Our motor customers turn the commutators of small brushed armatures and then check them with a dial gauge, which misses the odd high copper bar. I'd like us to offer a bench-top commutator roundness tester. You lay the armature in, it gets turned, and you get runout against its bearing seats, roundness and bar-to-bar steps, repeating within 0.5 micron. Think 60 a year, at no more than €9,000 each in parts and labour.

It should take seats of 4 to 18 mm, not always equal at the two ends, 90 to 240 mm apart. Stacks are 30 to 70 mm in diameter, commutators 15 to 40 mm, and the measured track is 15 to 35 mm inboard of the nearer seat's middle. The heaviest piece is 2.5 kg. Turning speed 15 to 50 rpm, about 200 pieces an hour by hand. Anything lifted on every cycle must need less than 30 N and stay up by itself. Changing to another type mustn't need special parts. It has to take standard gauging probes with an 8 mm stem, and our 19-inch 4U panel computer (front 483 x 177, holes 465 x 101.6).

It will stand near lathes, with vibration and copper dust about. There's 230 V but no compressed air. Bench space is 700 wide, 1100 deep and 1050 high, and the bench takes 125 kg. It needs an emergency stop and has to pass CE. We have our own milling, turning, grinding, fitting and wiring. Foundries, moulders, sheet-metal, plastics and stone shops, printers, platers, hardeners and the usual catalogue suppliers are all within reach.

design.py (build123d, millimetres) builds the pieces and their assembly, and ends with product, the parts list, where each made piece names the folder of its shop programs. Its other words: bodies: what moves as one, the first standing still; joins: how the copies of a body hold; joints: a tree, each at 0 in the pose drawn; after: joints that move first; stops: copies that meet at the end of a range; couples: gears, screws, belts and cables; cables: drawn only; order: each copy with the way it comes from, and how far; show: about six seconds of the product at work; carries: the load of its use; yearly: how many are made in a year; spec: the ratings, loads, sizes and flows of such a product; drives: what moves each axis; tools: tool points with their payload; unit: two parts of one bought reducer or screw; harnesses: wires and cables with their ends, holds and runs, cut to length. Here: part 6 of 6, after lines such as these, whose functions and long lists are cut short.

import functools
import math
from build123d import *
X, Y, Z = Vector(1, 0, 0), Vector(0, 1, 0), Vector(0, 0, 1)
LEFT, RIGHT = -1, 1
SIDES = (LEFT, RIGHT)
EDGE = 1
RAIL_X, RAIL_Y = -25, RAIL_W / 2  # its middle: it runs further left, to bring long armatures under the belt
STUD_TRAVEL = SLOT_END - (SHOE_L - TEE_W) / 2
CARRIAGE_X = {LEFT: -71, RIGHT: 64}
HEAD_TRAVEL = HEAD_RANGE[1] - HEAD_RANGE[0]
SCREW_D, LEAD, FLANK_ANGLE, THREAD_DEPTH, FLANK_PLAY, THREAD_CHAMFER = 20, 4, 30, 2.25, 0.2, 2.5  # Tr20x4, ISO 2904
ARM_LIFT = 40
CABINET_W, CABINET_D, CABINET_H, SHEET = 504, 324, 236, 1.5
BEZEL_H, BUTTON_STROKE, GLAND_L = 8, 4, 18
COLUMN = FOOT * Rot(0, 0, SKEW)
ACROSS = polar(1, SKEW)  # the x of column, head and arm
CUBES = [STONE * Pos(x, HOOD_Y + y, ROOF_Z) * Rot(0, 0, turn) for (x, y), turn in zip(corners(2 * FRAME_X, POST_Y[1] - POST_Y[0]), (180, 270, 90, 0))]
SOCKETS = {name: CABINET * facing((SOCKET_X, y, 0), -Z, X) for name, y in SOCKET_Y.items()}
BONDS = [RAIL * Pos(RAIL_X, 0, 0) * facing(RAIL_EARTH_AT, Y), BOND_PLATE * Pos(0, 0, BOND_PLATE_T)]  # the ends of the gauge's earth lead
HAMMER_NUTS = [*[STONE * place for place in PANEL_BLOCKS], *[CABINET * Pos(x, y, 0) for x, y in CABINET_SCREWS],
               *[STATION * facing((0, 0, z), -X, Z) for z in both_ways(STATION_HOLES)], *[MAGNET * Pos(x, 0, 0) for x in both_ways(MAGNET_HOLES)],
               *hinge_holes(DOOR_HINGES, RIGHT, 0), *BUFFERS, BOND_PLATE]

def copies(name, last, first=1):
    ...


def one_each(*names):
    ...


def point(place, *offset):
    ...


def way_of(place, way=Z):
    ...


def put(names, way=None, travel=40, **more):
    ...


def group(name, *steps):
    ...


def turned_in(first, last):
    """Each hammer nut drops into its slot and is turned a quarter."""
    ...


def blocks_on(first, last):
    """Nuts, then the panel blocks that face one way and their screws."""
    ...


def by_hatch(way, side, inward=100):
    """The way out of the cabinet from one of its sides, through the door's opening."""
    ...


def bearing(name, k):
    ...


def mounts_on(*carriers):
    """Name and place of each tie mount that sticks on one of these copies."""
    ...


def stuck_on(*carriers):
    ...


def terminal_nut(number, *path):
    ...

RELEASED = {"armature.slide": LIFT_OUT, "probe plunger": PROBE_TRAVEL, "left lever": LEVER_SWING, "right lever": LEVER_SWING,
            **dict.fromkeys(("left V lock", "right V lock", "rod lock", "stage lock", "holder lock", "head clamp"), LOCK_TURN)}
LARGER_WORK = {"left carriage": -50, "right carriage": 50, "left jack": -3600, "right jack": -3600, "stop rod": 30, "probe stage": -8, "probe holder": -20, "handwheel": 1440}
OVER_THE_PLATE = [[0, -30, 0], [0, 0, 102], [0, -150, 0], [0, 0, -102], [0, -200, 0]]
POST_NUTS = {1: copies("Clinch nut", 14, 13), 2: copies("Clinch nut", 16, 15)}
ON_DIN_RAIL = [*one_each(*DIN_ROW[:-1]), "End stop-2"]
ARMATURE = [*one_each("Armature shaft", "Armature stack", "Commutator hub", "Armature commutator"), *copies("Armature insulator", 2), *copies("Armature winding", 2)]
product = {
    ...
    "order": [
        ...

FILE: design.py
        # The slab is slung into the feet's cups and levelled from the front and the rear; the whole machine is lifted by forks or slings under the table rails
        group("stone", put("Slab-1"), put([*copies("Top insert", 6), *copies("Slab dowel", 4)], Z), put(copies("Foot insert", 4), -Z),
              *[group(f"foot {k}", put(f"Levelling screw-{k}"), put(f"Foot nut-{k}", Z, 50)) for k in (1, 2, 3, 4)], *[put(f"@foot {k}", -Z) for k in (1, 2, 3, 4)]),
        put("@stone", Z, 100), put(copies("Foot set screw", 4), -X, 25), *stuck_on("Slab-1", "Rear deck-1"),
        group("rail", put("Rail-1"), *[put(f"Clamp shoe-{k}", path=[[RAIL_X + EDGE - STUD_TRAVEL - CARRIAGE_X[side], 0, 0], [0, 0, -40]]) for k, side in ((2, RIGHT), (1, LEFT))],
              put("Scale-1", -Y), put(copies("Scale screw", 2), -Y)),
        put("@rail", Z), put(copies("Stone screw", 2), Z, 60),
        group("left vee", put("Left V plate-1"), put("Wear pad-1", Z + Y), put("Wear pad-2", Z - Y), put("Jack nut-1", -Y)),
        group("left support", put("Left carriage-1"), put("Jack screw-1", Z), put("Jack keeper-1", Y), put("@left vee", -Z, 150), put("V set screw-1", -X)),
        group("axial stop", put("Stop bar-1"), put("Stop rod-1", -X, 100), put("Ball knob-1", -Y)),
        group("right vee", put("Right V plate-1"), put("Wear pad-3", Z + Y), put("Wear pad-4", Z - Y), put("Jack nut-2", -Y), put("@axial stop", X), put(copies("Bar screw", 2), -X)),
        group("right support", put("Right carriage-1"), put("Jack screw-2", Z), put("Jack keeper-2", Y), put("@right vee", -Z, 150), put("V knob-1", X),
              put("Stage plate-1", -X), put(copies("Stage screw", 2), -X),
              put(one_each("Stage base", "Stage slider", "Stage knob", "Stage lock"), -X), put(copies("Stage screw", 4, 3), -X),
              put("Probe bracket-1", -X, 70), put(copies("Bracket screw", 2), -X),
              put("Probe holder-1", Z, 70), put("Holder nut-1", Y), put("Holder washer-1", Z), put("Holder screw-1", Z),
              put(one_each("Probe body", "Probe plunger"), -Z, 130), put("Probe clamp screw-1", -X, 60), put("Probe anchor-1", Y), put(copies("Anchor screw", 2), Y)),
        put(["@left support"], Z), put(["@right support"], Z), put(copies("Clamp lever", 2), Z, 120),

        group("column base", put("Column foot-1"), put("Skew pin-1", -Z)),
        put("@column base", Z), put(copies("Stone screw", 6, 3), Z, 110), put("Column-1", Z, 90), put(copies("Foot clamp screw", 2), Y, 60),
        group("brake", put("Pivot hub-1"), put("Disc spring-1", ACROSS), put("Pressure washer-1", ACROSS), put("Friction washer-1", ACROSS)),
        group("pivot", put("Column head-1"), put("Pivot bush-1", -ACROSS), put("Pivot bush-2", ACROSS), put("Stop pin-1", ACROSS), put("Pivot shaft-1", ACROSS, 110),
              put("Hub key-1", Z), put("@brake", -ACROSS), put("Hub washer-1", -ACROSS), put("Pivot end screw-1", -ACROSS),
              put("Stop dog-1", ACROSS), put(["Dog centre screw-1", *copies("Dog screw", 2)], ACROSS)),
        put("@pivot", Z, 110), put("Key screw-1", -ACROSS), put("Head clamp washer-1", ACROSS), put("Head clamp screw-1", ACROSS, 60),
        put("Thrust washer-1", Z), put("Height screw-1", Z), put("Screw keeper-1", -ACROSS, 50), put(copies("Keeper screw", 2), Z, 140),
        put("Sleeve-1", Z, 160), put(copies("Sleeve screw", 4), Z, 100),
        put("Height nut-1", Z, 88, lead=LEAD, at=point(COLUMN)), put(copies("Nut washer", 4), Z, 80), put(copies("Nut screw", 4), Z, 80),
        group("wheel", put("Handwheel-1"), put("Crank handle-1", Z), put("Crank washer-1", -Z), put("Crank screw-1", -Z, 60)),
        put("@wheel", Z), put("Handwheel set screw-1", ACROSS),
        put(ARMATURE, Z, 60),  # the user lays it in, under the lifted arm

        put("Arm cover-1", path=[list(-13 * ACROSS), [0, 0, 120]]), put(copies("Hub screw", 4), -ACROSS, 60),
        *[group(f"roller {k}", put(f"Idler-{k}"), put(bearing("Idler", 2 * k - 1), ACROSS), put(f"Idler spacer-{k}", ACROSS), put(bearing("Idler", 2 * k), ACROSS))
          for k in (1, 2, 3)],
        group("drive", put("Pulley carrier-1"), put(one_each("Motor case", "Motor shaft"), -ACROSS), put(copies("Motor screw", 4), ACROSS),
              put("Motor anchor-1", -ACROSS), put(copies("Anchor screw", 4, 3), -ACROSS), put("Drive pulley-1", ACROSS), put("Pulley set screw-1", Z),
              put(copies("Idler axle", 3), ACROSS), put(copies("Axle washer", 3), -ACROSS), put(copies("Axle screw", 3), -ACROSS),
              *[put(f"@roller {k}", ACROSS) for k in (1, 2, 3)], put(copies("Idler clip", 3), -Z, 12), put("Belt-1", in_place="wound"), put("Grip-1", -ACROSS)),
        put("@drive", -ACROSS, 90), put("Top screw-1", Z), put(copies("Carrier screw", 6), -ACROSS),  # in the first run, the belt must draw the work to the stop rod

        group("hood", put(copies("Hood rail", 2)), put(copies("Sill nut", 4), -Y, 680),
              put(copies("End cap", 6, 5), -Y), put(copies("End cap", 8, 7), Y), put(copies("Side sill", 2), Z), put(copies("Sill bolt", 4), Z, 60),
              put([*copies("Front post", 2), "Left rear post-1", "Right rear post-1"], Z, 60), put(copies("Frame bolt", 12, 9), -Z, 70),
              put(copies("Middle rail", 2), Z, 320), put(copies("Frame bolt", 14, 13), -Y, 70), put(copies("Frame bolt", 16, 15), Y, 70),
              put("Cross rail-3", Y, 60), put(copies("Cross rail", 5, 4), Z, 320), put(copies("Frame bolt", 19, 17), -X, 70), put(copies("Frame bolt", 22, 20), X, 70),
              put(copies("Window post", 2), Z), put(copies("Frame bolt", 24, 23), -Z, 70),
              *blocks_on(13, 24), *blocks_on(27, 28), *turned_in(35, len(HAMMER_NUTS)),
              *[put(f"Post strip-{k}", path=[[-side * 15, 0, 0], [0, -100, 0]]) for k, side in enumerate(SIDES, 3)]),
        put("@hood", Y, 800),  # its bare frame slides on from behind, along the table rails, and is bolted from above
        *[put([f"Hood bolt-{k}", f"Hood bolt-{k + 2}"], path=[[0, 0, 100], [side * 60, 0, 0]]) for k, side in enumerate(SIDES, 1)],
        *[put(f"Rail strip-{k}", path=[[-side * 15, 0, 0], [0, -950, 0]]) for k, side in enumerate(SIDES, 1)],
        put(copies("Post strip", 2), -Y), put("Rear post strip-1", path=[[0, -15, 0], [-60, 0, 0]]),
        put("Sill strip-1", path=[[0, -15, 0], [0, 0, 60], [0, 100, 0]]), put("Shelf strip-1", -Y, 460),
        *[put(name, path=[[-30, 0, 0], [0, 0, 60], [0, 120, 0]]) for name, _ in mounts_on("Side sill-2")], *stuck_on("Right rear post-1", "Middle rail-2"),
        put("Bond plate-1", Z), *[put(f"Bond {name}-{k}", way_of(place)) for k, place in enumerate(BONDS, 1) for name in ("washer", "screw")],

        group("cabinet", put("Cabinet tray-1"), put(copies("Clinch nut", 8, 5), -Y), put(copies("Clinch nut", 12, 9), Y), put(copies("Earth stud", 4), -Z),
              *[group(f"post {k}", put(f"Plate post-{k}"), put(nuts, -Y)) for k, nuts in POST_NUTS.items()], *[put(f"@post {k}", Z, CABINET_H) for k in POST_NUTS],
              put("Door jamb-1", Z, CABINET_H), put("Hinge post-1", Z, CABINET_H), put("Cabinet shell-1", Z, 260), put("Door seal-1", Y),
              *[put(copies(name, *numbers), path=by_hatch(Z, side)) for name in ("Earth washer", "Earth nut") for side, numbers in zip(SIDES, ((2,), (4, 3)))],
              *[put(name, path=by_hatch(Vector(way_of(place)), math.copysign(1, place.position.X), 75)) for name, place in mounts_on("Cabinet shell-1", "Cabinet tray-1")],
              put("Mains inlet-1", Y),
              put([f"{name} socket-1" for name in SOCKETS], -Z), put(copies("Socket nut", 3), path=by_hatch(Z, RIGHT)),
              put(one_each("Isolator", "Isolator knob"), -Y, 60), *[put(name, path=[[0, 40, 0], [10, 0, -80], [0, CABINET_D, 0]]) for name in one_each("Isolator nut", "Isolator block")]),
        put("@cabinet", Z, 260),
        *[put([f"Cabinet screw-{k}", f"Cabinet screw-{k + 2}"], path=by_hatch(Z, side)) for k, side in enumerate(SIDES, 1)],
        put("Filter fan-1", X, 100), put("Exit filter-1", -X, 70),
        group("switchgear", put("Mounting plate-1"), put(copies("Plate nut", 8), -Y), put(copies("Standoff", 4), -Y),
              put(["DIN rail-1", *copies("Wiring duct", 2)], Y), put([*copies("Device screw", 2), *copies("Device screw", 8, 5)], Y, 60),
              *[put(device, Y, 120) for device in ON_DIN_RAIL],
              put("Stepper driver-1", Y), put(copies("Device screw", 4, 3), Y), put("Interface board-1", Y), put(copies("Board screw", 4), Y)),
        put("@switchgear", path=[[0, 0, 21], [0, CABINET_D, 0]]), put(copies("Plate screw", 4), Y, 200),
        *terminal_nut(1, Z * 30, Y * 40, X * 100, Y * CABINET_D), *terminal_nut(2, Z * 30, Y * 90, X * 100, Y * CABINET_D),
        *terminal_nut(4, Z * 30, Y * 30, -X * 100, Y * CABINET_D),
        put(copies("Duct lid", 2), path=[[0, 70, 0], [0, 0, 20], [0, 100, 0]]),
        group("hatch", put("Cabinet door-1"), put(copies("Clinch nut", 4), -Y), put(one_each("Lock barrel", "Lock plug"), Y), put("Lock nut-1", -Y),
              put("Earth stud-5", Y), put("Earth washer-5", -Y), put("Earth nut-5", -Y)),
        put("@hatch", Y, 60), put(copies("Door buffer", 2), Y),
        *[put([f"Hinge fixed leaf-{k}", f"Hinge moving leaf-{k}"], Y) for k in (3, 4)], put([*copies("Hinge screw", 8, 5), *copies("Hinge screw", 16, 13)], Y),
        # The door's earth wire and the cam are fitted with the door open
        *terminal_nut(3, Z * 120, -Y * CABINET_D), *terminal_nut(5, *OVER_THE_PLATE),
        *[put(name, path=OVER_THE_PLATE) for name in one_each("Lock cam", "Cam washer", "Cam screw")],
        put(one_each("Computer", "Screen", "Power rocker"), -Y, 560), put(copies("Computer screw", 4), -Y, 460),

        group("roof", put("Corner cube-1"), put("Cross rail-6", X), put("Corner cube-2", X), put(copies("Roof rail", 2), Y),
              put(copies("Corner cube", 4, 3), Y), put("Cross rail-7", Y, 60),
              *[put(f"Cube screw-{k}", way_of(place, way), 60) for k, (way, place) in enumerate([(way, place) for way in (X, Y) for place in CUBES], 1)],
              *blocks_on(25, 26), *blocks_on(29, 34)),
        put("@roof", Z), put([*copies("Cube screw", 12, 9), *copies("Frame bolt", 26, 25)], Z, 60),
        put(one_each("Button station", "Emergency stop", "Reset button", "Start button"), -X), put(copies("Station screw", 2), -X, 90),
        group("right window", put("Side window-2"), *stuck_on("Side window-2")),
        put(one_each("Side window", "Upper window"), -X), put("@right window", X), put("Upper window-2", X), put("Roof window-1", Z),
        put([*copies("Window screw", 5), *copies("Window screw", 14, 11)], -X), put([*copies("Window screw", 10, 6), *copies("Window screw", 18, 15)], X),
        put(copies("Window screw", 22, 19), Z),
        put("Door magnet-1", Y, 60), put(copies("Magnet screw", 2), Y, 60),
        group("door", put("Door panel-1"), put("Rail gasket-1", -Z), put("Rail gasket-2", Z), put("Stile gasket-1", -X), put("Stile gasket-2", X),
              put("Door rail-1", -Z), put("Door rail-2", Z), put("Door stile-1", -X), put("Door stile-2", X),
              put(copies("Door bolt", 2), -X, 60), put(copies("Door bolt", 4, 3), X, 60), put(copies("Door nut", 6), Z, 440),
              put("Door handle-1", Y), put(copies("Handle screw", 2), Y, 60), put("Door strike-1", -Y)),
        put("@door", Y, 60),
        *[put([f"Hinge fixed leaf-{k}", f"Hinge moving leaf-{k}"], Y) for k in (1, 2)], put([*copies("Hinge screw", 4), *copies("Hinge screw", 12, 9)], Y),
    ],
    "show": [
        {"move": {"arm": ARM_LIFT}, "seconds": 0.6},
        {"move": RELEASED, "seconds": 0.5},
        {"move": LARGER_WORK, "seconds": 1},
        {"move": dict.fromkeys(LARGER_WORK, 0), "seconds": 1},
        {"move": dict.fromkeys(RELEASED, 0), "seconds": 0.5},
        {"move": {"arm": 0}, "seconds": 0.6},
        {"move": {"start": BUTTON_STROKE}, "seconds": 0.2},
        {"move": {"start": 0}, "seconds": 0.2},
        {"move": {"armature.turn": 720}, "seconds": 2, "steady": True},
    ],
    "spec": {
        "grams": 100000,
        "size": [590, 990, 920],
        "volts": 230,
        "watts": 120,
        "rpm": 60,
        "mates": [["Pulley carrier-1", "NEMA 17 mount"], ["Front post-1", "slot I8"], ["Door stile-1", "slot I6"]],
        "work": [{"drive": "handwheel", "by": "hand", "out": "head", "travel": HEAD_TRAVEL, "newtons": 40}],
    },
}
